Our customers' laboratory benches have racks and instruments standing in a ring, and staff carry microplates between them by hand.
We want a benchtop microplate mover: a robot with a rotating gripper arm that fetches and delivers plates all round it.

1. Volume: 200 a year.
2. It carries plates to ANSI/SLAS 1 to 4 (127.76 × 85.48 mm), with or without a lid, up to 220 g. It grips either pair of sides, and can change a plate from lengthways to crossways.
3. It reaches 370 mm from its axis to the plate's middle. It must also take a plate straight across to the opposite side without swinging it over the neighbours.
4. It turns without limit.
5. Stations hold the plate's underside 25 to 530 mm above the bench.
6. With the arm drawn in, nothing lies more than 215 mm from the axis. It works under a shelf 810 mm above the bench.
7. Speeds: turning 180°/s, lifting 600 mm/s, reaching 1,000 mm/s.
8. Sideways play at the plate, at full reach: 0.3 mm at most.
9. Staff teach stations by leading the arm by hand, with no more than 25 N.
10. If power fails, neither arm nor plate may drop.
11. It runs on our 24 V, 120 W supply (5.5 × 2.5 mm plug). RS-485 commands and the stop line share a four-pin M12 plug.
12. The bench has four M6 threads on a 334 mm circle. Rack brackets bolt to the robot's foot with M5 screws on the same circle, 16° to each side of every bench bolt.
13. It is wiped with 70% alcohol, and plates do get spilled on it.
14. Two people lift it into place: 30 kg at most.
15. Staff across the room can see that it is live.

The maker is a mid-sized machine builder with machining, sheet metal, welding, coating and assembly. Outside firms cast, mould, extrude, print, forge, cut gears and build electronics.

**Design reasoning**

**What the ring of stations demands**

The hard pair is a 370 mm reach from an arm that folds within 215 mm, together with a straight path across the axis. Nothing that carries the arm may therefore stand on the axis.

The plate itself is light: 220 g weighs 2.2 N. Stiffness, play and moving mass decide more than strength. The 25 N limit for hand teaching covers the whole drag of each axis, motor included.

**A tower with a hole through it**

A single column on the axis would block the straight path. A folding arm with two equal links needs 185 mm per link for 370 mm. When the plate is over the axis, its elbow stands 185 mm to the side, just where a tower would have to stand.

So two columns stand on a turntable with a 154 mm passage between them, and a bridge ties their tops. A straight telescope runs through the passage. With the jaws wide open the gripper measures 143 mm over its screw heads, which leaves 4 mm to the heads on each wall.

**Three slides, not two**

Two slides would need 185 mm each. Half a 40 mm rail block and about 10 mm for a stop and a belt wheel bring that to the full 215 mm, with nothing left for a cover. Three slides need only 124 mm each. I give them 137 mm, which makes a rated reach of 410 mm, and the folded arm ends at 193 mm.

One motor drives all three:
- A belt pulls a short shuttle along the beam.
- A pinion on the shuttle rolls on a fixed rack and pushes the stage's rack, so the stage moves twice as far.
- A second belt round the stage carries the gripper three times as far.

The 0.2 N m motor on a pulley of 6.37 mm pitch radius pulls 31 N, which is about 10 N at the plate before drag. Shims under the racks take out play.

**Lifting an arm that a hand can also lift**

The arm should weigh about 2.7 kg, an estimate to be confirmed on the scales. That is 26 N, over the teaching limit before any drag. A steel counterweight of 2.1 kg on the belt's other run takes most of it, and rides in a closed box inside the lift column. A spring brake in the motor holds the height without power.

The column is 672 mm long: 575 mm of travel, a 61.4 mm rail block and two 17.8 mm buffers. A jack screw under the top pulley's plate sets the belt's tension and then carries it.

**Turning without end**

A crossed roller bearing, 55 × 120 × 15 mm, takes weight and tipping in one low ring. Two ball bearings set apart would raise the deck, and with it the height that a plate must clear to cross.

The turning motor can't sit on the axis, because a fixed post stands there. It stands in the second column instead, and its 18-tooth pinion walks round a 156-tooth gear fixed in the base. The motor's plate has 4 mm holes for M3 screws, so it slides to set the backlash. Power and data cross a five-way slip ring round the post.

**Changing a plate's direction without a wrist**

A wrist would add a motor, height and moving mass at the far end of three slides. The post carries a fixed nest instead. The gripper sets the plate down, lifts clear, turns with the tower by 90° and takes the plate by its other sides. This costs an extra set-down each time.

The nest is 128.5 × 86.3 mm between its ribs, about 0.4 mm clear on each side of a plate.

**Holding a lidded plate**

The pads touch from 3.65 to 6.65 mm above the plate's underside: over the standard's short flange of 2.41 mm, and 7.7 mm below the top, clear of a lid's skirt. The jaws open to 130.4 mm, which passes the 127.76 mm flange.

A pinion between two opposed racks centres the plate. At 11 N per pad and a cautiously assumed friction of 0.5, the grip holds 2 × 11 × 0.5 = 11 N, five times the plate's weight. A worm gear keeps the grip without power.

**Spills, wires and light**

A splash ring on the turntable reaches up into a groove under the nest and dams the slip ring and bearing. The wire ways drain outside the base's well. Each shell has 21 slots with lamps behind a bonded blue film.

**How the pieces are made**

- Base, turntable, bridge and nest are milled from 6061 plate and powder-coated. Inside corners are round to suit the cutters.
- Both columns share one 6063 extrusion, because a closed box 672 mm long can't be milled from solid. The lift column's rail seat is extruded 0.4 mm high and milled true. The stage is a second extrusion.
- Shells, panels, rim cover and socket plate are laser-cut from 1.5 mm 5052 sheet, and rolled or folded where needed.
- The arm's covers are moulded ABS with 2 mm walls and 1° draft. Their side holes are drilled, so the moulds need no slides. One skirt serves both sides, turned half round.
- Small cable guides are printed in nylon. They carry no drive load.
- Gears are hobbed, and racks are milled. Rails, bearings, belts, motors, slip ring and barcode reader are bought.

**Order of assembly**

1. Fit bearing, gear and sockets to the base.
2. Build the lift column with rail, counterweight, carriage, motor and belt.
3. Join both columns to the turntable, with slip ring and splash ring, and screw it to the bearing.
4. Pass the turning motor through the second column's window and set its backlash. Fit the boards.
5. Build the telescope and gripper under the beam, then screw and pin the beam to the carriage.
6. Fit hood, panels, post, nest, bridge and shells. The bench bolts go in through two holes in the turntable.

**Check against the brief**

1. Volume, 200 a year: the processes suit it; not costed.
2. Plates: both pairs of sides, 85.48 and 127.76 mm apart, fit the jaws' 75.4 to 130.4 mm, a lid has 5 mm of room under the gripper, and the nest changes direction: met for plates with the short flange. On the standard's taller flanges the pads bear on the flange itself: to be tested. Grip at 220 g under acceleration: to be tested.
3. Reach: met, 410 mm for the 370 mm asked, on both sides and straight through. To cross the nest, a plate must be lifted about 31 mm above the lowest position.
4. Endless turning: met; the tower has no stop, and all wires into it cross the slip ring.
5. Plate's underside: met, 19.7 to 594.7 mm for 25 to 530 mm. Stations below deck height must stand outside the base.
6. Folded radius: met, 193 mm for the robot itself. Its sockets end at 184.5 mm, so long straight plugs could pass 215 mm; angled ones avoid that, but whether the customers can use them is still to be asked. Height: met, 733 mm under the 810 mm shelf, set by the arm's hood at the top of its travel; the bridge ends at 726.5 mm.
7. Speeds: to be tested. They ask 3,640 rpm of the turning motor (30 rpm × 8.67 × 14), 2,400 rpm of the lift motor (600 / 60 × 60 × 4) and 500 rpm of the reach motor.
8. Sideways play: to be tested. 0.04 mm at the gear's 117 mm pitch radius gives 0.14 mm at 410 mm, and the gearhead's 5 arcmin, divided by 8.67, adds 0.07 mm. The rails' own give comes on top, and only 0.09 mm is left for it: their preload must be worked out and specified before release.
9. Hand forces: to be tested. Estimates at breakaway are 8 N turning, 19 N lifting and 7 N reaching.
10. Power failure: brake and worm hold height and plate; to be tested. Turning and reaching are then free.
11. Plugs: met, with a 5.5 × 2.5 mm socket and a four-pin M12 for RS-485 and the stop line. Power: to be tested. The three axis motors are rated 100 W together before losses, so the controller may have to stagger hard accelerations.
12. Bench and rack screws: met, with four 6.6 mm holes and, 16° to each side of them, eight M5 threads, all on a 2 × 167 = 334 mm circle.
13. Spills and alcohol: to be tested. The robot sheds spills but isn't liquid-tight.
14. Mass: about 25 kg by estimate; to be weighed.
15. Visible light: to be tested. It is weakest when seen along the passage.

The flat cable in the telescope bends with every reach, and its life must also be tested.

design.py (build123d, millimetres) builds the pieces and their assembly, and ends with product, the parts list, where each made piece names the folder of its shop programs. Its other words: bodies: what moves as one, the first standing still; joins: how the copies of a body hold; joints: a tree, each at 0 in the pose drawn; stops: copies that meet at the end of a range; couples: gears, screws, belts and cables; order: each copy with the way it comes from, and how far; show: about six seconds of the product at work; stands: false if it is held, hung or bolted down; mounted: what a wall, door or bench holds; prop: only held or worked on; carries: the load of its use; yearly: how many are made in a year; spec: the ratings, loads, sizes and flows of such a product; harnesses: wires and cables with their ends, holds and runs, cut to length. Part 1 of 4:

FILE: design.py
"""Benchtop microplate mover: a turning tower of two columns, a lift, and a telescope that passes its gripper through the tower."""
import functools
import math

from build123d import *
from build123d.topology import SkipClean


BASE_TURN, LIFTED, REACHED = -57, 335, -282
LIFT_TRAVEL, REACH, JAW_SHUT, JAW_OPEN = 575, 410, 75.4, 130.4
OVERRUN = 2  # the stops lie so far beyond the rated reach
STROKE, SLID = (REACH + OVERRUN) / 3, REACHED / 3  # shuttle, stage and gripper each add a third of the reach

# Base, heights from the bench, but SPLASH_TOP from the deck
BASE_R, BASE_UNDER, BASE_TOP, POCKET_R, POCKET_FLOOR = 177, 4, 28, 155, 9
FOOT_X, FOOT_W, PAD_X, PAD_W, BOLT_R, RACK_HOLE_ANGLE = (150, 180), 56, 174, 64, 167, 16
WELL_R, WELL_FLOOR, SEAT_Z, RELIEF_R, RELIEF_Z = 149, 14, 13, 46, 12
BAY_ANGLES, BAY_X, BAY_W, BAY_TOP, DUCT_W, DUCT_TOP = (-45, 135), 151, 46, 25, 8, 8.5
RIM_PLATE, RIM_Z, RIM_HOLES, SOCKET_Y = (62, 22), 16, [(-27.5, 5), (27.5, -5)], 10.5
BEARING_D, BEARING_H, BEARING_CIRCLES, ROLLER_R = (55, 120), 15, (32.5, 52.5), 42.5
GEAR_M, GEAR_TEETH, TURN_TEETH, GEAR_H, GEAR_BORE, GEAR_CIRCLE = 1.5, 156, 18, 8, 196, 106
GEAR_Z, GEAR_LAND, GEAR_SINK = 20.5, (184, 226), 4.2
SLIP_D, SLIP_H, SLIP_CIRCLE, FORK, FORK_ANGLE, POST_D = (34, 48), 27.5, 14, 36, 112.5, 20
NEST_R, NEST_Z, NEST_T, NEST_RIB, NEST_ROOM = 75, 43.5, 5, 2, (128.5, 86.3)  # the nest takes an ANSI/SLAS 1 footprint either way round
NEST_SCREWS, SOCKET_NECK, SOCKET_TAGS, SOCKET_NUT = [(0, -5.5), (0, 5.5)], 14, 18.5, 4.3
SPLASH_R, SPLASH_TOP, NOTCH_H, MAZE_R, MAZE = (58, 62), 3, 5.5, 60, (8, 2.5)
NEST_LINE, NEST_SQUARE = (1, 0.3), (43, 41)

# Tower, heights from the deck; the lift column's side is given, and the plain column is the same turned half round
DECK, TABLE_R, TABLE_T, PASSAGE, CHANNEL_DEEP, RING_R, ACCESS_ANGLE = 42, 178, 12.5, 77, 2.5, 80, -39
TRAY_Z, GROOVE_Y, GROOVE_X, GROOVE_END, TURN_ANGLE = -5.5, -16, -96, -168, -6
TURN_MOTOR, TURN_CIRCLE, SPIGOT, COLUMN_SINK = (36, 95), 14, 22, 5.5
MOTOR_PLATE, MOTOR_PLATE_T, MOTOR_PLATE_HOLES, MOTOR_WINDOW = (34, 46), 4, (26, 38), ((-149, -111), (10, 150))
COLUMN_H, SHEET, SLOT, LIP, SIDE, BOSS = 672, 1.5, 26, 4, 4, 11
COLUMN_X, COLUMN_Y, BOX_X, RAIL_X = (-156, -PASSAGE - SHEET), (-62, 41), (-153.5, -108), -105
FIN = (RAIL_X, -89), (-19.8, -17.8)
LAND, SHOULDER = 0.4, (3, 10)  # rail seats are extruded so much too high, and milled
COLUMN_BOLTS = [(-84, -56.5), (-84, 35.5), (-159.5, -34), (-159.5, 17)]
SHELL_AT, SHELL_R, SHELL_ARC, SHELL_FLAT, SHELL_H = (-66, -8.5), 108, 73.5, 2, 675
SHELL_HALF = (SHELL_R - 2 * SHEET) * math.sin(math.radians(SHELL_ARC)) + SHELL_FLAT * math.cos(math.radians(SHELL_ARC)) + 2 * SHEET
SHELL_SECTORS = (-SHELL_ARC, -40, -10, 20, SHELL_ARC)
VENTS, VENT_Z, VENT_PITCH, VENT_W, VENT_FROM, VENT_TO = 21, 81.5, 25, 5, -45, (23, 36)
EDGE_X, EDGE_Z, FLANGE_X, PANEL_EDGE, PANEL_Y = -86, [21.5 + 126 * k for k in range(6)], -93.5, -37, -48
FOOT_NOTCH = (13, 1.5)  # where shells and panels meet on the deck
EDGE_BREAK = 0.3  # of the cut edges that a hand meets
REAR_FLANGE_X, REAR_SCREWS = -89.5, [(-85.5, 84 + 168 * k) for k in range(4)]
BUMPER_Z, BUMPER_T, BUMPER_EDGE, BUMPER_FROM, BUMPER_LINES = (30, 638), 5, 73, (45, 61), [55 + VENT_PITCH * k for k in range(23)]
DIFFUSER_Z, DIFFUSER_ARC, DIFFUSER_T = (66, 598), (-50, 41), 0.5  # a film, curved cold
BRIDGE_T, BRIDGE_STEP, BRIDGE_LAP, WAIST = 12.5, 4, 2, (10, -84)
BOARD_T, CONTROLLER, CONTROLLER_AT, CONTROLLER_HOLES, SPACER = 1.6, (52, 130), (-106.5, 135), (44, 120), 5
LIGHT, LIGHT_Z, LIGHT_RIB, LIGHT_HOLES = (20, 500), 320, 3, [-220 + 110 * k for k in range(5)]

# Ball rails: rail width, height, hole pitch, screw, counterbore, its depth; block height, gap, width, length, hole pattern, thread depth
RAIL_15 = dict(w=15, h=15, pitch=60, screw=4, head=7.5, sink=5.3, top=28, gap=4.3, wide=34, long=61.4, holes=(26, 26), deep=5)
RAIL_12 = dict(w=12, h=8, pitch=25, screw=3, head=6, sink=4.5, top=13, gap=3, wide=27, long=45.4, holes=(20, 20), deep=3.5)
RAIL_9H = dict(w=9, h=6.5, pitch=20, screw=3, head=6, sink=3.5, top=10, gap=2, wide=20, long=39.9, holes=(16, 15), deep=3)
RAIL_9C = dict(RAIL_9H, long=28.9, holes=(10, 15))
SPARE = 0.5  # a screw stops so far short of the floor of a block's thread
LIFT_RAIL, LIFT_RAIL_HOLES = (12, 666), [54 + RAIL_15["pitch"] * k for k in range(11)]
BEAM_RAIL, BEAM_RAIL_HOLES = (-160, 160), [RAIL_12["pitch"] * k for k in range(-6, 7)]
STAGE_RAIL, STAGE_RAIL_HOLES = (-158, 158), [RAIL_9H["pitch"] * (k + 0.5) for k in range(-8, 8)]
GRIP_RAIL, GRIP_RAIL_HOLES = (-153, 153), [RAIL_9C["pitch"] * k for k in range(-7, 8)]

# Toothed belts and their pulleys: pitch radius, belt width, land and back about the pitch line, face, flange, its thickness, bore, hub
HTD_20 = dict(r=20 * 3 / math.tau, w=9, land=0.4, back=0.8, face=10.3, flange=23, rim=1.2, bore=6, hub=(14, 5.5))
GT2_20 = dict(r=20 * 2 / math.tau, w=6, land=0.25, back=0.4, face=7, flange=16, rim=1, bore=5, hub=(16, 7))
HTD_IDLER, GT2_IDLER = dict(HTD_20, hub=None), dict(GT2_20, flange=18, rim=0.8, hub=None)
GT2_16 = dict(GT2_IDLER, r=16 * 2 / math.tau, flange=13, bore=3.04)

# Lift drive
PULLEY_X, PULLEY_Z, BELT_Y, PULLEY_ROOM, HEAD, HEAD_HOLES, HEAD_SINK = -108, (19, 656), 28.5, (25, 26), 36, 27, 4.4
IDLER_PLATE, IDLER_PLATE_T, IDLER_SCREWS = ((-16, 16), (-34, 12)), 4, [(-10, -24), (10, -24)]
JACK, JACK_Z, JACK_Y, JACK_SCREW = (30, 8, 10), 613, 3.2, 20
LOOP_WINDOW, LOOP_TIE, ANCHOR_X, ANCHOR_H, ANCHOR_T, ANCHOR_SCREW_X = (10.5, (335, 385)), (-97.25, 348), (-117, -80), 18, 3, (-113, -84)
WEIGHT_WINDOW = (10, 26), (274, 303)
BUFFER_X, BUFFER_T, BUFFER_W, BUFFER_H = -83, 10, 20, (COLUMN_H - LIFT_TRAVEL - RAIL_15["long"]) / 2
CLAMP_Y, CLAMP_WAY, CLAMP_SCREW_Y, CLAMP_L, CLAMP_T, CLAMP_SCREWS, CLIP_L = (17.5, 35.5), 11, 20.3, 30, 4.5, 12, 20
WEIGHT, WEIGHT_Y, WEIGHT_STEP, GLIDER_T, GLIDER_PLAY, GLIDER_HOLES = (39, 92, 78), -10.5, (12, 5), 3, 0.6, [(-135, -40), (-135, 5)]
BELT_FRONT, BELT_REAR = (PULLEY_X + way * (HTD_20["r"] + HTD_20["back"]) for way in (1, -1))
BELT_T = HTD_20["land"] + HTD_20["back"]

# Arm, heights from the middle of the stage
BLOCK_Z, CARRIAGE_Z, CARRIAGE_T, CARRIAGE_W, NECK_Z, TONGUE_X, TONGUE_Y = 17.5, (-4, 60), 8, 50, (41, 52), -24, -15
TONGUE_SCREWS, TONGUE_PINS, NECK_WAY, NECK_GROOVE = [(-31, y) for y in (-4, 5, 14)], [(-31, -11.5), (-31, 21.5)], (-21.5, 48), 5
LOOP_X, LOOP_Y, LOOP_D, CLIP_T, PINCH_X = -100.5, -24.5, 3.4, 8, -95.5  # the cable loop hangs askew, so that it springs into the corner behind the fin
STAGE_W, STAGE_H, STAGE_L, WEB, STAGE_WALLS, CAP, CAP_T, CAP_SCREW_X = 48, 15, 336, 6, (-19.5, 22), (48, 16), 2, 20.75
BLOCK_FACE = WEB / 2 + RAIL_9H["top"]
SHUTTLE_X, SHUTTLE_L, SHUTTLE_T, BEAM_RAIL_X, LUG_X, LUG_Y = (-38, 11.5), 50, 10, -24.5, (1, 10.5), (-25, -13)
SHUTTLE_TOP = BLOCK_FACE + SHUTTLE_T
BEAM_Z, BEAM_T, BEAM_X, BEAM_END = SHUTTLE_TOP + RAIL_12["top"], 8, (-36, 17), 186
BEAM_TOP, STOP_X, SLEEVE, SLEEVE_L = BEAM_Z + BEAM_T, -27, (6, 12), 20
RACK_M, REACH_TEETH, RACK_X, RACK, RACK_SHIM, RACK_GAPS, RACK_SCREW_Y = 0.8, 32, 14, (4, 306, 4.3), 0.2, range(-57, 58), 149.5
REACH_AXIS_Z, REACH_MOTOR_Y, REACH_IDLER_Y, REACH_BELT_Z, REACH_CIRCLE = (WEB / 2 + BEAM_Z) / 2, 165, -175, 29.6, 15
PINION_BEARING, PINION_BORE, NUT_SEAT, WASHER_T, SLACK, RUNNING = (3, 10, 4), 9.99, 3.8, 0.8, 4, 0.7
STAGE_BELT_X, BELT_WAY, STAGE_IDLER_Y, DIVIDER = -14.8, (STAGE_WALLS[0], -9.5), 155.5, (16.5, 17.5)
CABLE, CABLE_X, ROLLER_Y, ROLLER, ROLLER_FLANGE = (2.8, 0.7), 19.75, 142, (11, 3), (13, 0.6)  # four wires bonded side by side
GRAB_L, GRAB_FOOT, GRAB_BOLT_Z, GRAB_SCREWS = 10, 3.5, -9.8, [(-27.5, -6), (-27.5, 6)]
POST_Y, POST_X, POST_SCREWS, POST_TOP = (-23, -15), 23, [(-19, 15.5), (-19, 20.5)], (10, 47.5)
LEAF, LEAF_Z, LEAF_ROOT, LEAF_LEAN, LEAF_R, LEAF_TOE = (3.6, 0.3), 27.5, 3, 10, 2.5, 4
CABLE_Z, CLIP_SCREW, LID_HOLE = (ROLLER[0] + CABLE[1]) / 2, (27.5, -19), (18, -36.5)
COVER_W, COVER_R, COVER_WALL, SEAM, COVER_TOP, COVER_STEP, COVER_DIP, SKIRT = 84, 193, 2, 38, 85, (126, 67), 55, (-2, 9)
DRAFT, HOOD_SCREWS, HOOD_SCREW_Z, MOUTH, SKIRT_TOP = 1, 332, 30, (25, 27.5, 12.5), SEAM - 0.4
COVER_X, HOOD_HOLES = COVER_W / 2 - (SEAM - HOOD_SCREW_Z) * math.tan(math.radians(DRAFT)), [(s * HOOD_SCREWS / 2, HOOD_SCREW_Z) for s in (-1, 1)]
DIMPLES = [(-16, 0), (16, 0)]
TAB, SKIRT_SLOT, SKIRT_SCREWS, SKIRT_FLOAT = (3, 9), (67, 344), [(33, -178), (33, 178)], 1.2  # the far screw floats so far in a slot
COVER_EDGE, COVER_FILLET, SHUT_OFF = 1.8, COVER_WALL / 2, 3  # radii outside and inside, and the lean of steel that shuts on steel in the moulds

# Gripper, heights from the middle of the stage, lengths from the middle of the plate
BODY_W, BODY_Y, BODY_H, NOSE, LID_T = 68.4, (-58, 46), 18, 8, 3
BODY_TOP = -BLOCK_FACE - LID_T
JAW_Z, LID_SCREWS = BODY_TOP - BODY_H / 2, [(x, y) for x in (-28, 28) for y in (-46.5, 41)]
JAW_M, JAW_TEETH, JAW_GAPS, ROD_D, ROD_L, ROD_Z, ROD_Y, ROD_SEAT = 0.5, 16, range(-19, 2), 4, 67, 5, (-17, 3), 3
BUSH, RIB_T, RIB_END, GRIP_MOTOR_Y, MOTOR_SEAT = (5.5, 4), 6.6, -12.5, 10.5, JAW_Z - 6
GRIP_MOTOR_HOLES = [(-9, 5), (2, 5)]
CARRIER, CARRIER_Z, FINGER_T, FINGER_HOLES = (6.5, 52), (-9, 12), 1.5, (24, 7)
FINGER, PAD, PAD_EDGE = (42, 34), (32, 3, 3), 0.3
READER, READER_FLANGE, READER_SCREWS = (24, 13, 12), (48, 2), 41
GRIP_BOARD, GRIP_BOARD_Y, GRIP_BOARD_Z, GRIP_BOARD_HOLES = (60, 17), -31.5, -30.5, 53
PLATE, PLATE_TOP, PLATE_FLANGE = (127.76, 85.48, 14.35), (124, 82), 2.41  # ANSI/SLAS 1, 2 and 3
PLATE_Z, SQUEEZE = BODY_TOP - BODY_H - 5 - PLATE[2], 0.1  # a lid, 3.5 proud, clears the body; each pad is pressed in so far
JAW_OUT, JAW_STROKE = (PLATE_TOP[1] - JAW_SHUT) / 2 - SQUEEZE, (JAW_OPEN - JAW_SHUT) / 2
THINNED = {GEAR_M: 0.02, RACK_M: 0.01, JAW_M: 0.04}  # of each module's teeth, for backlash

# Plugs, from pin 1
INLET_NETS, SERVO_NETS, GRIPPER_NETS, LAMP_NETS = "VIN GND A B STOP", "{} GND CANH CANL", "VAUX GND CANH CANL", "VAUX LAMP_RETURN"
TIE_MOUNT = (10, 3.2)
POWER_PINS, DATA_PINS = [(0, 0), (4, 0)], [(-1.9, -1.9), (1.9, -1.9), (1.9, 1.9), (-1.9, 1.9)]
GRIP_MOTOR_NETS, READER_NETS = "M1 M2 +3V3 GND ENC_A ENC_B", "+3V3 GND SCAN_RX SCAN_TX"

CUT, UP, DOWN = Mode.SUBTRACT, (Align.CENTER, Align.CENTER, Align.MIN), (Align.CENTER, Align.CENTER, Align.MAX)
WAYS = {"+X": (0, 90, 0), "-X": (0, -90, 0), "+Y": (-90, 0, 0), "-Y": (90, 0, 0), "+Z": (0, 0, 0), "-Z": (180, 0, 0)}
HALVES, X, Y, Z = [Rot(0, 0, 0), Rot(0, 0, 180)], Vector(1, 0, 0), Vector(0, 1, 0), Vector(0, 0, 1)


def facing(way, level, points):
    """Places on a face that looks that way; points give the other two coordinates."""
    k = "XYZ".index(way[1])
    return [Location((*p[:k], level, *p[k:]), WAYS[way]) for p in points]


def polar(r, angle):
    return r * math.cos(math.radians(angle)), r * math.sin(math.radians(angle))


def ring(r, count, start=0):
    return [polar(r, start + 360 * k / count) for k in range(count)]


def grid(size, at=(0, 0)):
    return [(at[0] + i * size[0] / 2, at[1] + j * size[1] / 2) for i in (-1, 1) for j in (-1, 1)]


def about(middle, size):
    return middle - size / 2, middle + size / 2


def both(points):
    return [*points, *((-x, -y) for x, y in points)]


def each(frames, places):
    return [frame * place for frame in frames for place in places]


def span(xs, ys, r=0, mode=Mode.ADD):
    """A rectangle between limits, in the open sketch."""
    with Locations((sum(xs) / 2, sum(ys) / 2)):
        size = abs(xs[1] - xs[0]), abs(ys[1] - ys[0])
        RectangleRounded(*size, r, mode=mode) if r else Rectangle(*size, mode=mode)


def pad(xs, ys, zs, r=0, mode=Mode.ADD):
    """A rectangular boss or pocket between limits, in the open part."""
    with BuildSketch(Plane.XY.offset(zs[0])) as sketch:
        span(xs, ys, r)
    extrude(sketch.sketch, zs[1] - zs[0], mode=mode)


def disc(d, zs, mode=Mode.ADD, at=(0, 0)):
    with Locations((*at, sum(zs) / 2)):
        Cylinder(d / 2, abs(zs[1] - zs[0]), mode=mode)


def holes(places, d, depth, bore=None, sink=0):
    """Holes into the face at places; bore: a counterbore's diameter and depth; sink: a countersink's diameter."""
    with Locations(*places):
        Cylinder(d / 2, depth, align=DOWN, mode=CUT)
        if bore:
            Cylinder(bore[0] / 2, bore[1], align=DOWN, mode=CUT)
        if sink:
            Cone(0, sink / 2, sink / 2, align=DOWN, mode=CUT)


def near(shape, *points):
    return [min(shape.vertices(), key=lambda v: math.dist((v.X, v.Y), p)) for p in points]


def gear_outline(module, teeth):
    """Involute teeth of 20 degrees, the first on +x."""
    pitch = module * teeth / 2
    base, root, tip = pitch * math.cos(math.radians(20)), pitch - 1.25 * module, pitch + module
    involute = lambda r: math.tan(math.acos(min(base / r, 1))) - math.acos(min(base / r, 1))
    flank = lambda r, side: polar(r, side * math.degrees((math.pi / 2 - THINNED[module] / module) / teeth + involute(pitch) - involute(r)))
    start = max(base, root - 0.1)
    with BuildSketch() as tooth:
        with BuildLine():
            for side in (-1, 1):
                ThreePointArc(flank(start, side), flank((start + tip) / 2, side), flank(tip, side))
            ThreePointArc(flank(tip, -1), (tip, 0), flank(tip, 1))
            Polyline(flank(start, -1), flank(root - 0.2, -1) if start == base else (root - 0.2, 0), *[flank(root - 0.2, 1)] * (start == base), flank(start, 1))
        make_face()
    with BuildSketch() as outline:
        Circle(root)
        with PolarLocations(0, teeth):
            add(tooth.sketch)
    return outline.sketch


def rack_gaps(module, numbers):
    """The gaps of a rack whose pitch line is the x axis and whose teeth point to +y."""
    half = lambda y: module * (math.pi / 4 + y * math.tan(math.radians(20))) + THINNED[module] / 2
    with BuildSketch() as gaps:
        with Locations(*[(k * math.pi * module, 0) for k in numbers]):
            Polygon((-half(-1.25), -1.25 * module), (half(-1.25), -1.25 * module), (half(1.1), 1.1 * module), (-half(1.1), 1.1 * module), align=None)
    return gaps.sketch


# ---------------------------------------------------------------- base and turntable
BEARING_BOLTS, GEAR_BOLTS, SLIP_BOLTS = ring(BEARING_CIRCLES[1], 8, 22.5), ring(GEAR_CIRCLE, 8, 22.5), ring(SLIP_CIRCLE, 2, BAY_ANGLES[1] + 90)
BAYS = [Rot(0, 0, angle) for angle in BAY_ANGLES]
RIM_PLATES = [bay * Plane.YZ.offset(PAD_X).location * Pos(0, RIM_Z) for bay in BAYS]
TURN_AT = polar(GEAR_M * (GEAR_TEETH + TURN_TEETH) / 2, TURN_ANGLE)
TURN_BOLTS, PLATE_BOLTS = ring(TURN_CIRCLE, 4, 45), grid(MOTOR_PLATE_HOLES, TURN_AT)
HUB_Z, FORK_AT = SEAT_Z + BEARING_H - DECK, polar(FORK, FORK_ANGLE)


def make_base():
    with BuildPart() as base:
        with BuildSketch(Plane.XY.offset(BASE_UNDER)) as plan:
            Circle(BASE_R)
            Rectangle(2 * PAD_X, 2 * PAD_X, rotation=45, mode=Mode.INTERSECT)
            with PolarLocations(0, 4):
                span(FOOT_X, about(0, FOOT_W))
            fillet([v for v in plan.vertices() if abs(min(abs(v.X), abs(v.Y)) - FOOT_W / 2) < 0.01 and math.hypot(v.X, v.Y) < FOOT_X[1]], 5.5)
        extrude(amount=BASE_TOP - BASE_UNDER)
        with BuildSketch():
            with PolarLocations(0, 4):
                span(FOOT_X, about(0, FOOT_W))
        extrude(amount=BASE_UNDER)
        disc(POST_D - 2, (0, BASE_UNDER))  # a middle foot, which takes the nest's screws
        with BuildSketch(Plane.XY.offset(POCKET_FLOOR)) as pockets:  # seats for the rack brackets
            Circle(BASE_R + 20)
            Circle(POCKET_R, mode=CUT)
            for angle, width in ((0, FOOT_W), (90, FOOT_W), (45, PAD_W), (135, PAD_W)):
                Rectangle(3 * BASE_R, width, rotation=angle, mode=CUT)
            fillet([v for v in pockets.vertices() if math.hypot(v.X, v.Y) < BASE_R], 6.5)
        extrude(amount=BASE_TOP, mode=CUT)
        fillet([e for e in base.edges().filter_by(Axis.Z) if e.length > POCKET_FLOOR and math.hypot(e.center().X, e.center().Y) > PAD_X], 0.5)  # the corners of feet and pads
        disc(2 * WELL_R, (WELL_FLOOR, BASE_TOP), CUT)
        disc(GEAR_LAND[1], (WELL_FLOOR, GEAR_Z))
        disc(GEAR_BORE - 0.12, (GEAR_Z, BASE_TOP))  # centres the gear on the bearing; it is clocked true before its screws are tightened
        for d, floor in ((GEAR_LAND[0], WELL_FLOOR), (BEARING_D[1], SEAT_Z), (2 * RELIEF_R, RELIEF_Z)):
            disc(d, (floor, BASE_TOP), CUT)
        with BuildSketch(Plane.XY.offset(BASE_UNDER)):  # socket bays
            with Locations(*BAYS):
                span((BAY_X, BASE_R + 20), about(0, BAY_W), 4.5)
        extrude(amount=BAY_TOP - BASE_UNDER, mode=CUT)
        with BuildSketch(Plane.XY.offset(BASE_UNDER)):  # duct for the slip ring's leads
            with Locations(BAYS[1]):
                span((SLIP_CIRCLE - DUCT_W / 2, BAY_X + 10), about(0, DUCT_W), 3.5)
        extrude(amount=DUCT_TOP - BASE_UNDER, mode=CUT)
        holes(facing("+Z", RELIEF_Z, [polar(SLIP_CIRCLE + 1, BAY_ANGLES[1])]), 7, RELIEF_Z)
        holes(facing("+Z", BASE_TOP, ring(BOLT_R, 4)), 6.6, BASE_TOP, (11, 7))  # M6 bench bolts
        holes(facing("+Z", POCKET_FLOOR, ring(BOLT_R, 4, RACK_HOLE_ANGLE) + ring(BOLT_R, 4, -RACK_HOLE_ANGLE)), 5, POCKET_FLOOR)
        holes(facing("+Z", SEAT_Z, BEARING_BOLTS), 5, SEAT_Z)
        holes(facing("+Z", RELIEF_Z, NEST_SCREWS), 4, RELIEF_Z)
        holes(facing("+Z", GEAR_Z, GEAR_BOLTS), 4, GEAR_Z)
        holes(facing("-Z", BASE_UNDER, SLIP_BOLTS), 3.4, RELIEF_Z)
        holes(each(RIM_PLATES, facing("+Z", 0, RIM_HOLES)), 3, 7)
    return base.part


def make_rim_cover():
    with BuildPart() as cover:
        pad(about(0, RIM_PLATE[0]), about(0, RIM_PLATE[1]), (0, SHEET), 1.5)
        holes(facing("+Z", SHEET, RIM_HOLES), 3.4, SHEET)
    return cover.part


def make_socket_plate():
    with BuildPart() as plate:
        add(make_rim_cover())
        holes(facing("+Z", SHEET, [(-SOCKET_Y, 0), (SOCKET_Y, 0)]), 12.2, SHEET)
    return plate.part


def ring_gear_body(rim):
    with BuildPart() as gear:
        extrude(rim, GEAR_H)
        disc(GEAR_BORE, (0, GEAR_H), CUT)
        holes(facing("+Z", GEAR_H, GEAR_BOLTS), 4.5, GEAR_H, (7.5, GEAR_SINK))
    return gear.part


def make_ring_gear():
    return ring_gear_body(gear_outline(GEAR_M, GEAR_TEETH))


def pinion(module, teeth, width, bore, hub=None, hole=None):
    """Teeth from z = 0 up, and under them a hub (diameter, length) with a hole (diameter, depth) from +x."""
    with BuildPart() as gear:
        extrude(gear_outline(module, teeth), width)
        if hub:
            disc(hub[0], (-hub[1], 0))
            holes(facing("+X", hub[0] / 2, [(0, -hub[1] / 2)]), *hole)
        disc(bore, (-width, width), CUT)
    return gear.part


TURN_HUB, JAW_HUB, JAW_FACE = (16, 7), (6.5, 4), 5


def make_turn_pinion():
    return pinion(GEAR_M, TURN_TEETH, GEAR_H, 8, TURN_HUB, (3, TURN_HUB[0]))


def make_motor_plate():  # slides on its screws, which sets the turning gears' backlash
    with BuildPart() as plate:
        pad(about(0, MOTOR_PLATE[0]), about(0, MOTOR_PLATE[1]), (0, MOTOR_PLATE_T), 3)
        disc(SPIGOT, (0, MOTOR_PLATE_T), CUT)
        holes(facing("+Z", MOTOR_PLATE_T, TURN_BOLTS), 3.4, MOTOR_PLATE_T)
        holes(facing("+Z", MOTOR_PLATE_T, grid(MOTOR_PLATE_HOLES)), 4, MOTOR_PLATE_T)
    return plate.part


def make_splash_ring():  # dams the wire tray; its seat and its notches for the wires are sealed
    with BuildPart() as dam:
        disc(2 * SPLASH_R[1], (TRAY_Z, SPLASH_TOP))
        disc(2 * SPLASH_R[0], (TRAY_Z, SPLASH_TOP), CUT)
        with BuildSketch(Plane.XY.offset(TRAY_Z)), PolarLocations(0, 2):
            span((GROOVE_END, 0), about(GROOVE_Y, DUCT_W))
        extrude(amount=NOTCH_H, mode=CUT)
    return dam.part


def make_nest_post():
    with BuildPart() as post:
        disc(POST_D, (0, NEST_Z - RELIEF_Z))
        holes(facing("+Z", NEST_Z - RELIEF_Z, NEST_SCREWS), 4.5, NEST_Z)
    return post.part


def nest_disc():
    end, side = NEST_ROOM[0] / 2, NEST_ROOM[1] / 2
    with BuildPart() as nest:
        disc(2 * NEST_R, (0, NEST_T))
        with BuildSketch(Plane.XY.offset(NEST_T)):
            with PolarLocations(0, 4):
                span((side, side + 8), (side, side + 8), 1)
                span((end, end + 4), (18, 28), 1)
                span((end, end + 4), (-28, -18), 1)
        extrude(amount=NEST_RIB)
        chamfer(nest.edges().group_by(Axis.Z)[-1], 0.8)  # lead-in
        holes(facing("+Z", NEST_T, NEST_SCREWS), 4.5, NEST_T, sink=9)
    return nest.part


def make_nest():
    with BuildPart() as nest:
        add(nest_disc())
        with BuildSketch():  # the splash ring reaches up into this groove
            Circle(MAZE_R + MAZE[0] / 2)
            Circle(MAZE_R - MAZE[0] / 2, mode=CUT)
        extrude(amount=MAZE[1], mode=CUT)
        with BuildSketch(Plane.XY.offset(NEST_T)), PolarLocations(NEST_SQUARE[0], 4):  # scribed from corner to corner
            SlotCenterToCenter(2 * NEST_SQUARE[1], NEST_LINE[0], rotation=90)
        extrude(amount=-NEST_LINE[1], mode=CUT)
    return nest.part


def make_turntable():
    with BuildPart() as table:
        disc(2 * TABLE_R, (-TABLE_T, 0))
        fillet(table.edges().sort_by(Axis.Z)[-1], 4)
        disc(2 * ROLLER_R - 7, (HUB_Z, -TABLE_T))  # bears on the inner ring alone
        disc(BEARING_D[0] - 0.02, (HUB_Z - 2, HUB_Z))
        with BuildSketch() as channel:
            Rectangle(2 * PASSAGE, 3 * TABLE_R)
            Circle(RING_R, mode=CUT)
            fillet([v for v in channel.vertices() if abs(v.Y) < RING_R], 6.5)
        extrude(amount=-CHANNEL_DEEP, mode=CUT)
        with BuildSketch():  # ways for the wires
            Circle(SPLASH_R[1] + 0.1)
            with PolarLocations(0, 2):
                span((GROOVE_END, 0), about(GROOVE_Y, DUCT_W), 3.5)
            span(about(GROOVE_X, DUCT_W), (-84, 88), 3.5)
            span(about(TURN_AT[0], MOTOR_PLATE[0] + 2), about(TURN_AT[1], MOTOR_PLATE[1] + 2), 3.5)
        extrude(amount=TRAY_Z, mode=CUT)
        disc(SLIP_D[1] + 1, (-DECK, 0), CUT)
        disc(TURN_MOTOR[0] - 1, (-TABLE_T, 0), CUT, TURN_AT)
        holes(facing("+Z", 0, both([(GROOVE_END + DUCT_W / 2, GROOVE_Y)])), 4, TABLE_T)  # the wire ways drain outside the base's well
        holes(facing("-Z", -TABLE_T, both(COLUMN_BOLTS)), 5.5, TABLE_T, (9.5, COLUMN_SINK))
        holes(facing("+Z", 0, ring(BEARING_CIRCLES[0], 8)), 5.5, DECK)
        holes(facing("+Z", 0, [FORK_AT, *PLATE_BOLTS]), 3, DECK)
        holes(facing("+Z", 0, ring(BOLT_R, 2, ACCESS_ANGLE)), 11, TABLE_T)  # the bench bolts go in through these
    return table.part


# ---------------------------------------------------------------- tower
PANEL_HOLES = [(PANEL_Y, z) for z in EDGE_Z]
EDGE_HOLES = [(EDGE_X, z) for z in EDGE_Z]
EDGES = (SHELL_AT[1] - SHELL_HALF + SHEET, SHELL_AT[1] + SHELL_HALF - SHEET)  # the panels' flanges lie inside the shell's
PLAIN_PANEL = [(FLANGE_X, EDGES[0]), (-PASSAGE, EDGES[0]), (-PASSAGE, EDGES[1]), (FLANGE_X, EDGES[1])]
FRONT_PANEL, REAR_PANEL = [*PLAIN_PANEL[:2], (-PASSAGE, PANEL_EDGE)], [(REAR_FLANGE_X, COLUMN_Y[1]), (-PASSAGE, COLUMN_Y[1]), *PLAIN_PANEL[2:]]
LIGHT_X, LIGHT_SCREWS = COLUMN_X[0] - LIGHT_RIB, [(SHELL_AT[1], LIGHT_Z + z) for z in LIGHT_HOLES]
HEAD_BOLTS, IDLER_BOLTS = grid((HEAD_HOLES, HEAD_HOLES), (PULLEY_X, PULLEY_Z[0])), [(PULLEY_X + x, PULLEY_Z[1] + z) for x, z in IDLER_SCREWS]
BOX_Y, SPACERS = (COLUMN_Y[0] + SIDE, COLUMN_Y[1] - SIDE), grid(CONTROLLER_HOLES, CONTROLLER_AT)
JACK_BOLTS, ANCHOR_BOLTS = [(x, JACK_Z) for x, _ in IDLER_BOLTS], [(x, LOOP_TIE[1]) for x in ANCHOR_SCREW_X]


def column_section():
    """An open channel for rail, belt and cable loop; behind it a box for the counterweight or the turning motor."""
    with BuildSketch() as section:
        span(COLUMN_X, COLUMN_Y)
        fillet(section.vertices().group_by(Axis.X)[0], 8)
        span(BOX_X, BOX_Y, 3, CUT)
        span((RAIL_X, COLUMN_X[1] - LIP), BOX_Y, 2.5, CUT)
        span((RAIL_X, 0), (-SLOT, SLOT), mode=CUT)
        span((RAIL_X - 7, RAIL_X + LAND), (-7, 7))
        span((RAIL_X, RAIL_X + SHOULDER[0]), (7, SHOULDER[1]))
        span(*FIN)  # keeps the cable loop off the rail
        span((LIGHT_X, COLUMN_X[0]), about(SHELL_AT[1], 8))
        for x, y in COLUMN_BOLTS:
            span(about(x, BOSS), about(y, BOSS), 0 if x > RAIL_X else 4)
        fillet(near(section, (RAIL_X, FIN[1][0]), (COLUMN_BOLTS[0][0] - BOSS / 2, BOX_Y[0])), 2.5)  # the loop lies in these corners
    return section.sketch


@functools.cache
def column():
    with BuildPart() as bar:
        extrude(column_section(), COLUMN_H)
        holes(facing("-Z", 0, COLUMN_BOLTS) + facing("+Z", COLUMN_H, COLUMN_BOLTS), 5, 17)
        holes(facing("+X", COLUMN_X[1], PANEL_HOLES), 3, LIP)
        holes(facing("-X", LIGHT_X, LIGHT_SCREWS), 3, BOX_X[0] - LIGHT_X)
    return bar.part


def make_plain_column():
    with BuildPart() as plain:
        add(column())
        with BuildSketch(Plane.XZ.offset(-BOX_Y[0]), Plane.XZ.offset(-COLUMN_Y[1])):  # the turning motor is fitted and set through either side
            span(*MOTOR_WINDOW, 6.5)
        extrude(amount=SIDE, mode=CUT)
    return plain.part


def make_lift_column():
    with BuildPart() as lift:
        add(column())
        with BuildSketch(Plane.XZ.offset(-COLUMN_Y[1])):  # the pulleys reach through the middle wall; the upper one can rise
            with Locations((PULLEY_X, PULLEY_Z[0])):
                Circle(PULLEY_ROOM[0] / 2)
            with Locations((PULLEY_X, PULLEY_Z[1])):
                SlotCenterToCenter(SLACK, PULLEY_ROOM[0], rotation=90)
        extrude(amount=PULLEY_ROOM[1], mode=CUT)
        with BuildSketch(Plane.XZ.offset(-COLUMN_Y[0])):  # passes the cable loop and its plug
            span(about(LOOP_TIE[0], LOOP_WINDOW[0]), LOOP_WINDOW[1], 3.5)
        extrude(amount=-SIDE, mode=CUT)
        with BuildSketch(Plane.YZ.offset(BOX_X[0])):  # a key reaches the counterweight's clamp here
            span(*WEIGHT_WINDOW, 4.5)
        extrude(amount=-2 * BOSS, mode=CUT)
        pad((RAIL_X, RAIL_X + SHOULDER[0]), about(0, RAIL_15["w"]), (0, COLUMN_H), mode=CUT)  # the rail's seat and reference edge
        holes(facing("+X", RAIL_X, [(0, z) for z in LIFT_RAIL_HOLES]), 4, 7)
        holes(facing("+Y", COLUMN_Y[1], HEAD_BOLTS + REAR_SCREWS) + facing("-Y", COLUMN_Y[0], SPACERS + ANCHOR_BOLTS), 3, BOSS)
        holes(facing("+Y", COLUMN_Y[1], IDLER_BOLTS + JACK_BOLTS), 4, SIDE)
    return lift.part


def make_bridge():
    x, half = -SHELL_AT[0] + SHELL_R + BRIDGE_LAP, SHELL_HALF + BRIDGE_LAP
    front, rear = -SHELL_AT[1] - half, -SHELL_AT[1] + half
    with BuildSketch() as plan:
        with BuildLine():
            for s in (1, -1):
                ThreePointArc((-s * PASSAGE, -s * rear), (s * WAIST[0], s * WAIST[1]), (s * PASSAGE, s * front))
                Line((s * PASSAGE, s * front), (-s * FLANGE_X, s * front))
                ThreePointArc((-s * FLANGE_X, s * front), (s * x, -s * SHELL_AT[1]), (-s * FLANGE_X, s * rear))
                Line((-s * FLANGE_X, s * rear), (s * PASSAGE, s * rear))
        make_face()
        fillet(plan.vertices(), 10)
    with BuildPart() as bridge:
        extrude(Pos(0, 0, BRIDGE_STEP) * plan.sketch, BRIDGE_T - BRIDGE_STEP, (0, 0, 1))
        fillet(bridge.edges().group_by(Axis.Z)[-1], 4)
        with BuildSketch():  # reaches down between the shells
            add(plan.sketch)
            offset(amount=-BRIDGE_LAP - SHEET - 0.5)
        extrude(amount=BRIDGE_STEP)
        pad((-PASSAGE, PASSAGE), (-x, x), (BRIDGE_T - CHANNEL_DEEP, BRIDGE_T), mode=CUT)
        holes(facing("+Z", BRIDGE_T, both(COLUMN_BOLTS)), 5.5, BRIDGE_T, sink=11.2)
    return bridge.part


def curved(r, thickness, angles, zs, mode=Mode.ADD):
    """A band round z, from radius r outward."""
    with BuildSketch(Plane.XZ.rotated((0, 0, angles[0]))) as section:
        span((r, r + thickness), zs)
    revolve(section.sketch, Axis.Z, angles[1] - angles[0], mode=mode)


def vent_ends():
    """Height and last angle of each slot: they grow longer toward the top."""
    return [(VENT_Z + VENT_PITCH * k, VENT_TO[0] + (VENT_TO[1] - VENT_TO[0]) * k / (VENTS - 1)) for k in range(VENTS)]


def make_shell():
    with SkipClean(), BuildPart() as shell:
        with BuildSketch() as flanges:  # a crease and a flange at each edge
            with BuildLine():
                flat = PolarLine(polar(SHELL_R, SHELL_ARC), SHELL_FLAT, SHELL_ARC + 90)
                crease = JernArc(flat @ 1, flat % 1, 2 * SHEET, 90 - SHELL_ARC)
                Line(crease @ 1, (SHELL_AT[0] - COLUMN_X[1], SHELL_HALF))
                offset(amount=SHEET, side=Side.LEFT)
            make_face()
            chamfer(near(flanges, (SHELL_AT[0] - COLUMN_X[1], SHELL_HALF)), EDGE_BREAK)
            mirror(about=Plane.XZ)
        extrude(amount=SHELL_H)
        for angles in zip(SHELL_SECTORS, SHELL_SECTORS[1:]):
            curved(SHELL_R - SHEET, SHEET, angles, (0, SHELL_H))
        for z, last in vent_ends():
            curved(SHELL_R - 5, 10, (VENT_FROM, last), about(z, VENT_W), CUT)
            with BuildSketch(Plane.XZ.rotated((0, 0, VENT_FROM))), Locations((SHELL_R, z)):  # its mouth is broken
                RegularPolygon(VENT_W / 2 + EDGE_BREAK, 4)
                span((-VENT_W, -SHEET / 2), about(0, 2 * VENT_W), mode=CUT)
            revolve(axis=Axis.Z, revolution_arc=last - VENT_FROM, mode=CUT)
        holes([Rot(0, 0, a) * facing("+X", SHELL_R, [(0, z)])[0] for z, last in vent_ends() for a in (VENT_FROM, last)], VENT_W, 4, sink=VENT_W + 2 * EDGE_BREAK)
        holes(facing("+Y", SHELL_HALF, [(SHELL_AT[0] - x, z - 0.5) for x, z in EDGE_HOLES]), 4.5, 2 * SHELL_HALF)
        pad(about(SHELL_AT[0] - COLUMN_X[1], 2 * FOOT_NOTCH[0]), about(0, 3 * SHELL_R), (0, FOOT_NOTCH[1]), mode=CUT)
    return shell.part


def make_bumper():
    with BuildPart() as bumper:
        curved(SHELL_R, BUMPER_T, (BUMPER_FROM[0] - 1, BUMPER_EDGE), BUMPER_Z)
        edge = lambda k: [(*polar(r, BUMPER_FROM[0] + (BUMPER_FROM[1] - BUMPER_FROM[0]) * k), BUMPER_Z[0] + (BUMPER_Z[1] - BUMPER_Z[0]) * k) for r in (SHELL_R - 3, SHELL_R + 12)]
        waste = [Face(Wire.make_polygon([*edge(k), *((x + 30, y - 30, z) for x, y, z in edge(k)[::-1])])) for k in (-0.01, 0.25, 0.5, 0.75, 1.01)]
        loft(waste, mode=CUT)  # the strip narrows toward the top
        for z in BUMPER_LINES:
            curved(SHELL_R + BUMPER_T - 0.3, 1, (0, 90), about(z, 1), CUT)
    return bumper.part


def make_diffuser():
    with BuildPart() as diffuser:
        curved(SHELL_R - SHEET - DIFFUSER_T, DIFFUSER_T, DIFFUSER_ARC, DIFFUSER_Z)
    return diffuser.part


def panel(points, lip_holes=(), wall_holes=()):
    """A folded inner panel; points run along its outside toward +y, and each edge flange takes six clinch nuts."""
    with BuildPart() as sheet:
        with BuildSketch(Plane.XY.offset(0.5)):
            with BuildLine():
                FilletPolyline(*points, radius=2 * SHEET)
                offset(amount=SHEET, side=Side.LEFT)
            make_face()
        extrude(amount=COLUMN_H - 1)
        holes(facing("-Y", EDGES[0], EDGE_HOLES) + facing("+Y", EDGES[1], EDGE_HOLES), 5.4, SHEET)
        holes(facing("+X", -PASSAGE, lip_holes) + facing("-Y", COLUMN_Y[1], wall_holes), 3.4, SHEET)
        if wall_holes:
            holes(facing("+Y", EDGES[1], wall_holes), 5, SHEET)  # for the driver
        for y in EDGES:
            pad((FLANGE_X, -PASSAGE), about(y, 2 * FOOT_NOTCH[0]), (0, 0.5 + FOOT_NOTCH[1]), mode=CUT)
    return sheet.part


def make_front_panel():
    return panel(FRONT_PANEL, PANEL_HOLES)


def make_rear_panel():
    return panel(REAR_PANEL, wall_holes=REAR_SCREWS)


def make_plain_panel():
    return panel(PLAIN_PANEL, PANEL_HOLES)


def board(size, points, d):
    with BuildPart() as bare:
        pad(about(0, size[0]), about(0, size[1]), (0, BOARD_T))
        holes(facing("+Z", BOARD_T, points), d, BOARD_T)
    return bare.part


def make_controller():
    return board(CONTROLLER, grid(CONTROLLER_HOLES), 3.2)


def make_light_board():
    return board(LIGHT, [(0, y) for y in LIGHT_HOLES], 3.2)


# ---------------------------------------------------------------- lift
CLAMP_HOLES = [(CLAMP_SCREW_Y, z) for z in about(0, CLAMP_SCREWS)]
WEIGHT_X = (BELT_REAR + WEIGHT_STEP[1] - WEIGHT[0], BELT_REAR + WEIGHT_STEP[1])


def make_buffer():
    with BuildPart() as buffer:
        pad(about(0, BUFFER_W), (0, BUFFER_H), about(0, BUFFER_T))
    return buffer.part


def make_idler_plate():
    with BuildPart() as plate:
        with BuildSketch():
            span(*IDLER_PLATE, 3)
            Circle(2.5, mode=CUT)
            with Locations(*IDLER_SCREWS):
                SlotCenterToCenter(SLACK, 4.5, rotation=90, mode=CUT)
        extrude(amount=IDLER_PLATE_T)
    return plate.part


def make_jack_block():
    """Its screw raises the idler plate to tighten the belt, and carries it from then on."""
    with BuildPart() as block:
        pad(about(0, JACK[0]), (0, JACK[1]), about(0, JACK[2]))
        holes(facing("+Y", JACK[1], [(x, 0) for x, _ in IDLER_SCREWS]), 4.2, JACK[1])
        holes(facing("+Z", JACK[2] / 2, [(0, JACK_Y)]), 3, JACK[2])
    return block.part


def make_counterweight():
    with BuildPart() as weight:
        pad(WEIGHT_X, about(WEIGHT_Y, WEIGHT[1]), about(0, WEIGHT[2]))
        pad((BELT_REAR, 0), (WEIGHT_STEP[0], COLUMN_Y[1]), about(0, WEIGHT[2]), mode=CUT)
        with BuildSketch(Plane.YZ.offset(BELT_REAR)):  # room for the pulleys on both sides of the belt's seat
            for s in (-1, 1):
                span((WEIGHT_STEP[0], COLUMN_Y[1] + 10), (s * CLAMP_L / 2, s * WEIGHT[2]), 6.5)
        extrude(amount=-3, mode=CUT)
        holes(facing("-X", WEIGHT_X[0], CLAMP_HOLES), 3.4, WEIGHT[0], (6, 5))
        holes(facing("+Z", WEIGHT[2] / 2, GLIDER_HOLES) + facing("-Z", -WEIGHT[2] / 2, GLIDER_HOLES), 3, 7)
    return weight.part


def make_glider():
    with BuildPart() as glider:
        with BuildSketch(Plane.XY.offset(-GLIDER_T / 2)):
            span((BOX_X[0] + GLIDER_PLAY, BOX_X[1] - GLIDER_PLAY), (BOX_Y[0] + GLIDER_PLAY, BOX_Y[1] - GLIDER_PLAY), 3)
            span((BELT_REAR - 3, RAIL_X), (-9, COLUMN_Y[1] + 5), 2, CUT)
            with Locations(*GLIDER_HOLES):
                Circle(1.7, mode=CUT)
        extrude(amount=GLIDER_T)
    return glider.part


def make_belt_anchor():
    with BuildPart() as anchor:
        with BuildSketch(Plane.XY.offset(-CLAMP_L / 2)) as section:
            span((BELT_FRONT, COLUMN_X[1]), (CLAMP_Y[0], CARRIAGE_W / 2))
            span((BELT_FRONT, BELT_FRONT + 7), CLAMP_Y)
            fillet(near(section, (BELT_FRONT + 7, CARRIAGE_W / 2)), 4.5)
        extrude(amount=CLAMP_L)
        holes(facing("+X", COLUMN_X[1], CLAMP_HOLES), 3.4, 25)
    return anchor.part


def make_belt_clamp():
    """Heel and toe bear on x = 0, and the belt lies between them with its teeth in the grooves; on the arm it takes both ends, five teeth each."""
    with BuildPart() as clamp:
        pad((-BELT_T - CLAMP_T, 0), CLAMP_Y, about(0, CLAMP_L))
        pad((-BELT_T, 0), about(BELT_Y, CLAMP_WAY), about(0, CLAMP_L), mode=CUT)
        with BuildSketch(Plane.YZ.offset(-BELT_T)):
            with Locations((BELT_Y, 0)), GridLocations(1, 3, 1, CLAMP_L // 3):
                SlotOverall(CLAMP_WAY - 0.2, 2)
        extrude(amount=-1.3, mode=CUT)
        holes(facing("+X", 0, CLAMP_HOLES), 3, BELT_T + CLAMP_T)
    return clamp.part


LIFT_BLOCK_HOLES, LOOP_SCREWS = grid(RAIL_15["holes"], (0, BLOCK_Z)), [(-21.2, BLOCK_Z + z) for _, z in CLAMP_HOLES]
PIN_HOLE = 2.97  # reamed, a press fit for 3 mm dowel pins


def make_lift_carriage():
    back, front = COLUMN_X[1], CARRIAGE_T - PASSAGE
    with BuildPart() as carriage:
        with BuildSketch(Plane.XZ) as section:
            Polygon((back, CARRIAGE_Z[0]), (front, CARRIAGE_Z[0]), (front, NECK_Z[0]), (-50, NECK_Z[0]), (-45, BEAM_TOP), (TONGUE_X, BEAM_TOP),
                    (TONGUE_X, NECK_Z[1]), (front, NECK_Z[1]), (front, CARRIAGE_Z[1]), (back, CARRIAGE_Z[1]), align=None)
            fillet(near(section, (front, NECK_Z[0]), (-45, BEAM_TOP), (front, NECK_Z[1])), 6.5)
        extrude(amount=CARRIAGE_W / 2, both=True)
        pad((back, -PASSAGE), (-CLAMP_Y[0], RAIL_15["wide"] / 2), CARRIAGE_Z, mode=CUT)  # the block's reference side bears on its +y wall
        pad((BEAM_X[0] - 2, 0), (-CARRIAGE_W, TONGUE_Y), NECK_Z, mode=CUT)  # the cable comes out beside the tongue
        pad((back, 0), (-CARRIAGE_W, NECK_WAY[0] + NECK_GROOVE / 2), about(NECK_WAY[1], NECK_GROOVE), mode=CUT)
        holes(facing("-X", -PASSAGE, LIFT_BLOCK_HOLES), 4.5, CARRIAGE_T)
        holes(facing("+X", front, LOOP_SCREWS + [(y, BLOCK_Z + z) for y, z in CLAMP_HOLES]), 3.4, front - back)
        holes(facing("+Z", NECK_Z[1], TONGUE_SCREWS), 4.5, 10, (7.5, 4.2))
        holes(facing("+Z", NECK_Z[1], TONGUE_PINS), PIN_HOLE, 10)
    return carriage.part


def make_loop_clip():
    """Its jaws spring open for the cable, and a screw draws them shut."""
    zs = about(BLOCK_Z, CLIP_L)
    with BuildPart() as clip:
        pad((FIN[0][1] + 1, COLUMN_X[1]), (-CARRIAGE_W / 2, -CLAMP_Y[0]), zs, 1)
        pad((RAIL_X + RUNNING, COLUMN_X[1] - LIP - 1), about(LOOP_Y, CLIP_T), zs, 2.5)
        disc(LOOP_D, zs, CUT, (LOOP_X, LOOP_Y))
        pad((RAIL_X, FIN[0][1] - 1), about(LOOP_Y, 1), zs, mode=CUT)
        holes(facing("-Y", LOOP_Y - CLIP_T / 2, [(PINCH_X, BLOCK_Z)]), 1.7, CLIP_T, (2.5, CLIP_T / 2))
        holes(facing("+X", COLUMN_X[1], LOOP_SCREWS), 2.3, 8)
    return clip.part


def make_loop_anchor():
    """The cable is tied to its bridge outside the column; then it goes in through the window."""
    x, z, top = *LOOP_TIE, BOX_Y[0] + TIE_MOUNT[1]
    with BuildPart() as anchor:
        pad(ANCHOR_X, (COLUMN_Y[0] - ANCHOR_T, COLUMN_Y[0]), about(z, ANCHOR_H))
        pad(about(x, LOOP_WINDOW[0] - 1), (COLUMN_Y[0], BOX_Y[0]), about(z, ANCHOR_H))
        pad(about(x, 4), (BOX_Y[0], top), about(z, 8))
        pad(about(x, 4), (BOX_Y[0], top - 1.4), about(z, 3.2), mode=CUT)
        holes(facing("+Y", COLUMN_Y[0], ANCHOR_BOLTS), 3.4, ANCHOR_T)
    return anchor.part

# ---------------------------------------------------------------- arm and telescope
RACK_HOLES, REACH_BOLTS = [(RACK_X, y) for y in (-RACK_SCREW_Y, RACK_SCREW_Y)], [(x, REACH_MOTOR_Y + y) for x, y in ring(REACH_CIRCLE, 4, 60)]
STOPS, CAP_HOLES = [(STOP_X, y) for y in about(0, 2 * STROKE + SHUTTLE_L + SLEEVE[1])], [(-CAP_SCREW_X, 0), (CAP_SCREW_X, 0)]
BEAM_BLOCK_HOLES, STAGE_BLOCK_HOLES, GRIP_BLOCK_HOLES = grid(RAIL_12["holes"], (BEAM_RAIL_X, 0)), grid(RAIL_9H["holes"][::-1]), grid(RAIL_9C["holes"][::-1])
IDLER_PINS, IDLER_PIN, ROLLER_PIN = [(-STAGE_IDLER_Y, 0), (STAGE_IDLER_Y, 0)], 20, 12
STAGE_STOPS, GRIP_STOPS = ([(8.2, s * (STROKE + OVERRUN + rail["long"] / 2 + 7 / 2)) for s in (-1, 1)] for rail in (RAIL_9H, RAIL_9C))  # keep the blocks on their rails
CABLE_WAY = (DIVIDER[1], STAGE_WALLS[1])
SLIT, LUG_SLIT, LUG_FLOOR = 0.8, GT2_20["r"] - GT2_20["land"], REACH_BELT_Z - GT2_20["w"] / 2 - 0.2
GRAB_SLIT, GRAB_FLOOR, GRAB_SLOT = GT2_16["land"] - GT2_16["r"], STAGE_BELT_X + GT2_16["w"] / 2 + 0.1, 1.2


def make_beam():
    with BuildPart() as beam:
        with BuildSketch(Plane.XY.offset(BEAM_Z)) as plan:
            span(BEAM_X, (-BEAM_END, BEAM_END))
            span((0, -BEAM_X[0]), (-BEAM_END, -171))
            span((0, -BEAM_X[0]), (140, BEAM_END))
            fillet(plan.vertices(), 4.5)
        extrude(amount=BEAM_T)
        pad(about(0, 7.2), about(REACH_IDLER_Y, 9 + SLACK), (BEAM_Z + NUT_SEAT, BEAM_TOP), 2.2, CUT)  # the idler's nut slides here to tighten the belt
        with BuildSketch(Plane.XY.offset(BEAM_Z)), Locations((0, REACH_IDLER_Y)):
            SlotCenterToCenter(SLACK, 4.2, rotation=90)
        extrude(amount=BEAM_T, mode=CUT)
        top = lambda points: facing("+Z", BEAM_TOP, points)
        holes(top([(0, REACH_MOTOR_Y)]), SPIGOT, BEAM_T)
        holes(top([(x, SLID + y) for x, y in STAGE_BLOCK_HOLES]), 6.5, BEAM_T)  # the stage's screws go in through these
        holes(top(REACH_BOLTS), 3.4, BEAM_T)
        holes(top(both(SKIRT_SCREWS)), 2.5, BEAM_T)
        holes(top(TONGUE_SCREWS), 4, BEAM_T)
        holes(top(TONGUE_PINS), 3.05, BEAM_T)
        holes(top(STOPS), 5, BEAM_T)
        holes(top([(BEAM_RAIL_X, y) for y in BEAM_RAIL_HOLES]), 3, BEAM_T)
        holes(top(RACK_HOLES), 2.2, BEAM_T, (4.3, 2.2))
    return beam.part


def tooth_holes(belt, middle, length):
    """Along a 2 mm belt, and beside its pitch line: the holes that take its teeth."""
    return [(middle - length / 2 + 1 + 2 * k, belt["land"] + 0.15) for k in range(int(length) // 2)]


def shuttle_blank():
    top = REACH_BELT_Z + GT2_20["w"] / 2
    with BuildPart() as shuttle:
        pad(SHUTTLE_X, about(0, SHUTTLE_L), (BLOCK_FACE, SHUTTLE_TOP))
        pad(LUG_X, LUG_Y, (SHUTTLE_TOP, top))
        holes(facing("+Z", top, [(GT2_20["r"] - off, y) for y, off in tooth_holes(GT2_20, sum(LUG_Y) / 2, LUG_Y[1] - LUG_Y[0])]), 1.2, GT2_20["w"] + 1)
        holes(facing("-Z", BLOCK_FACE, BEAM_BLOCK_HOLES), 3.4, SHUTTLE_T, (6, RAIL_12["deep"] - SPARE))
        holes(facing("+Z", SHUTTLE_TOP, STAGE_BLOCK_HOLES), 3.4, SHUTTLE_T, (6, RAIL_9H["deep"] - SPARE))
        holes(facing("-Z", BLOCK_FACE, GRAB_SCREWS), 2.5, SHUTTLE_T)
        holes(facing("+X", SHUTTLE_X[1], [(0, REACH_AXIS_Z)]), 3, 10)
        holes(facing("+X", SHUTTLE_X[1], POST_SCREWS), 2.5, 6)
    return shuttle.part


def make_shuttle():  # its lug holds the drive belt in a toothed slit
    with BuildPart() as shuttle:
        add(shuttle_blank())
        pad((LUG_SLIT, LUG_SLIT + SLIT), LUG_Y, (LUG_FLOOR, BEAM_Z), mode=CUT)
    return shuttle.part


def make_reach_pinion():
    return pinion(RACK_M, REACH_TEETH, RACK[0], PINION_BORE)


def make_reach_rack():
    with BuildPart() as rack:
        pad(about(0, RACK[0]), about(0, RACK[1]), (0, RACK[2]))
        gaps = rack_gaps(RACK_M, RACK_GAPS)
        extrude(Plane.YZ * Pos(0, RACK[2] - RACK_M) * gaps, RACK[0], both=True, mode=CUT)
        holes(facing("+Z", RACK[2], [(0, y) for _, y in RACK_HOLES]), 2, RACK[2])
    return rack.part


def make_rack_shim():  # chosen in steps of 0.01 to take the play out of the mesh
    with BuildPart() as shim:
        pad(about(0, RACK[0]), about(0, RACK[1]), (0, RACK_SHIM))
        holes(facing("+Z", RACK_SHIM, [(0, y) for _, y in RACK_HOLES]), 2.2, RACK_SHIM)
    return shim.part


def stage_section(land=0):
    """land: what the extrusion leaves on the seats of rails and rack."""
    with BuildSketch() as section:
        Rectangle(STAGE_W, STAGE_H)
        chamfer(section.vertices(), 0.8)
        for s in (-1, 1):
            span(STAGE_WALLS, (s * WEB / 2, s * STAGE_H), mode=CUT)
            span(BELT_WAY, (s * WEB / 4, s * STAGE_H), mode=CUT)
            with Locations((s * STAGE_W / 2, 2.5), (s * STAGE_W / 2, -2.5)):  # two lines along each side
                Circle(0.6, mode=CUT)
        span(DIVIDER, (0, STAGE_H / 2))  # keeps the cable off the rack
        span(about(0, RAIL_9H["w"] + 1), about(0, WEB + 2 * land))
        span((RACK_X - RACK[0] / 2, DIVIDER[0]), (0, WEB / 2 + land))
    return section.sketch
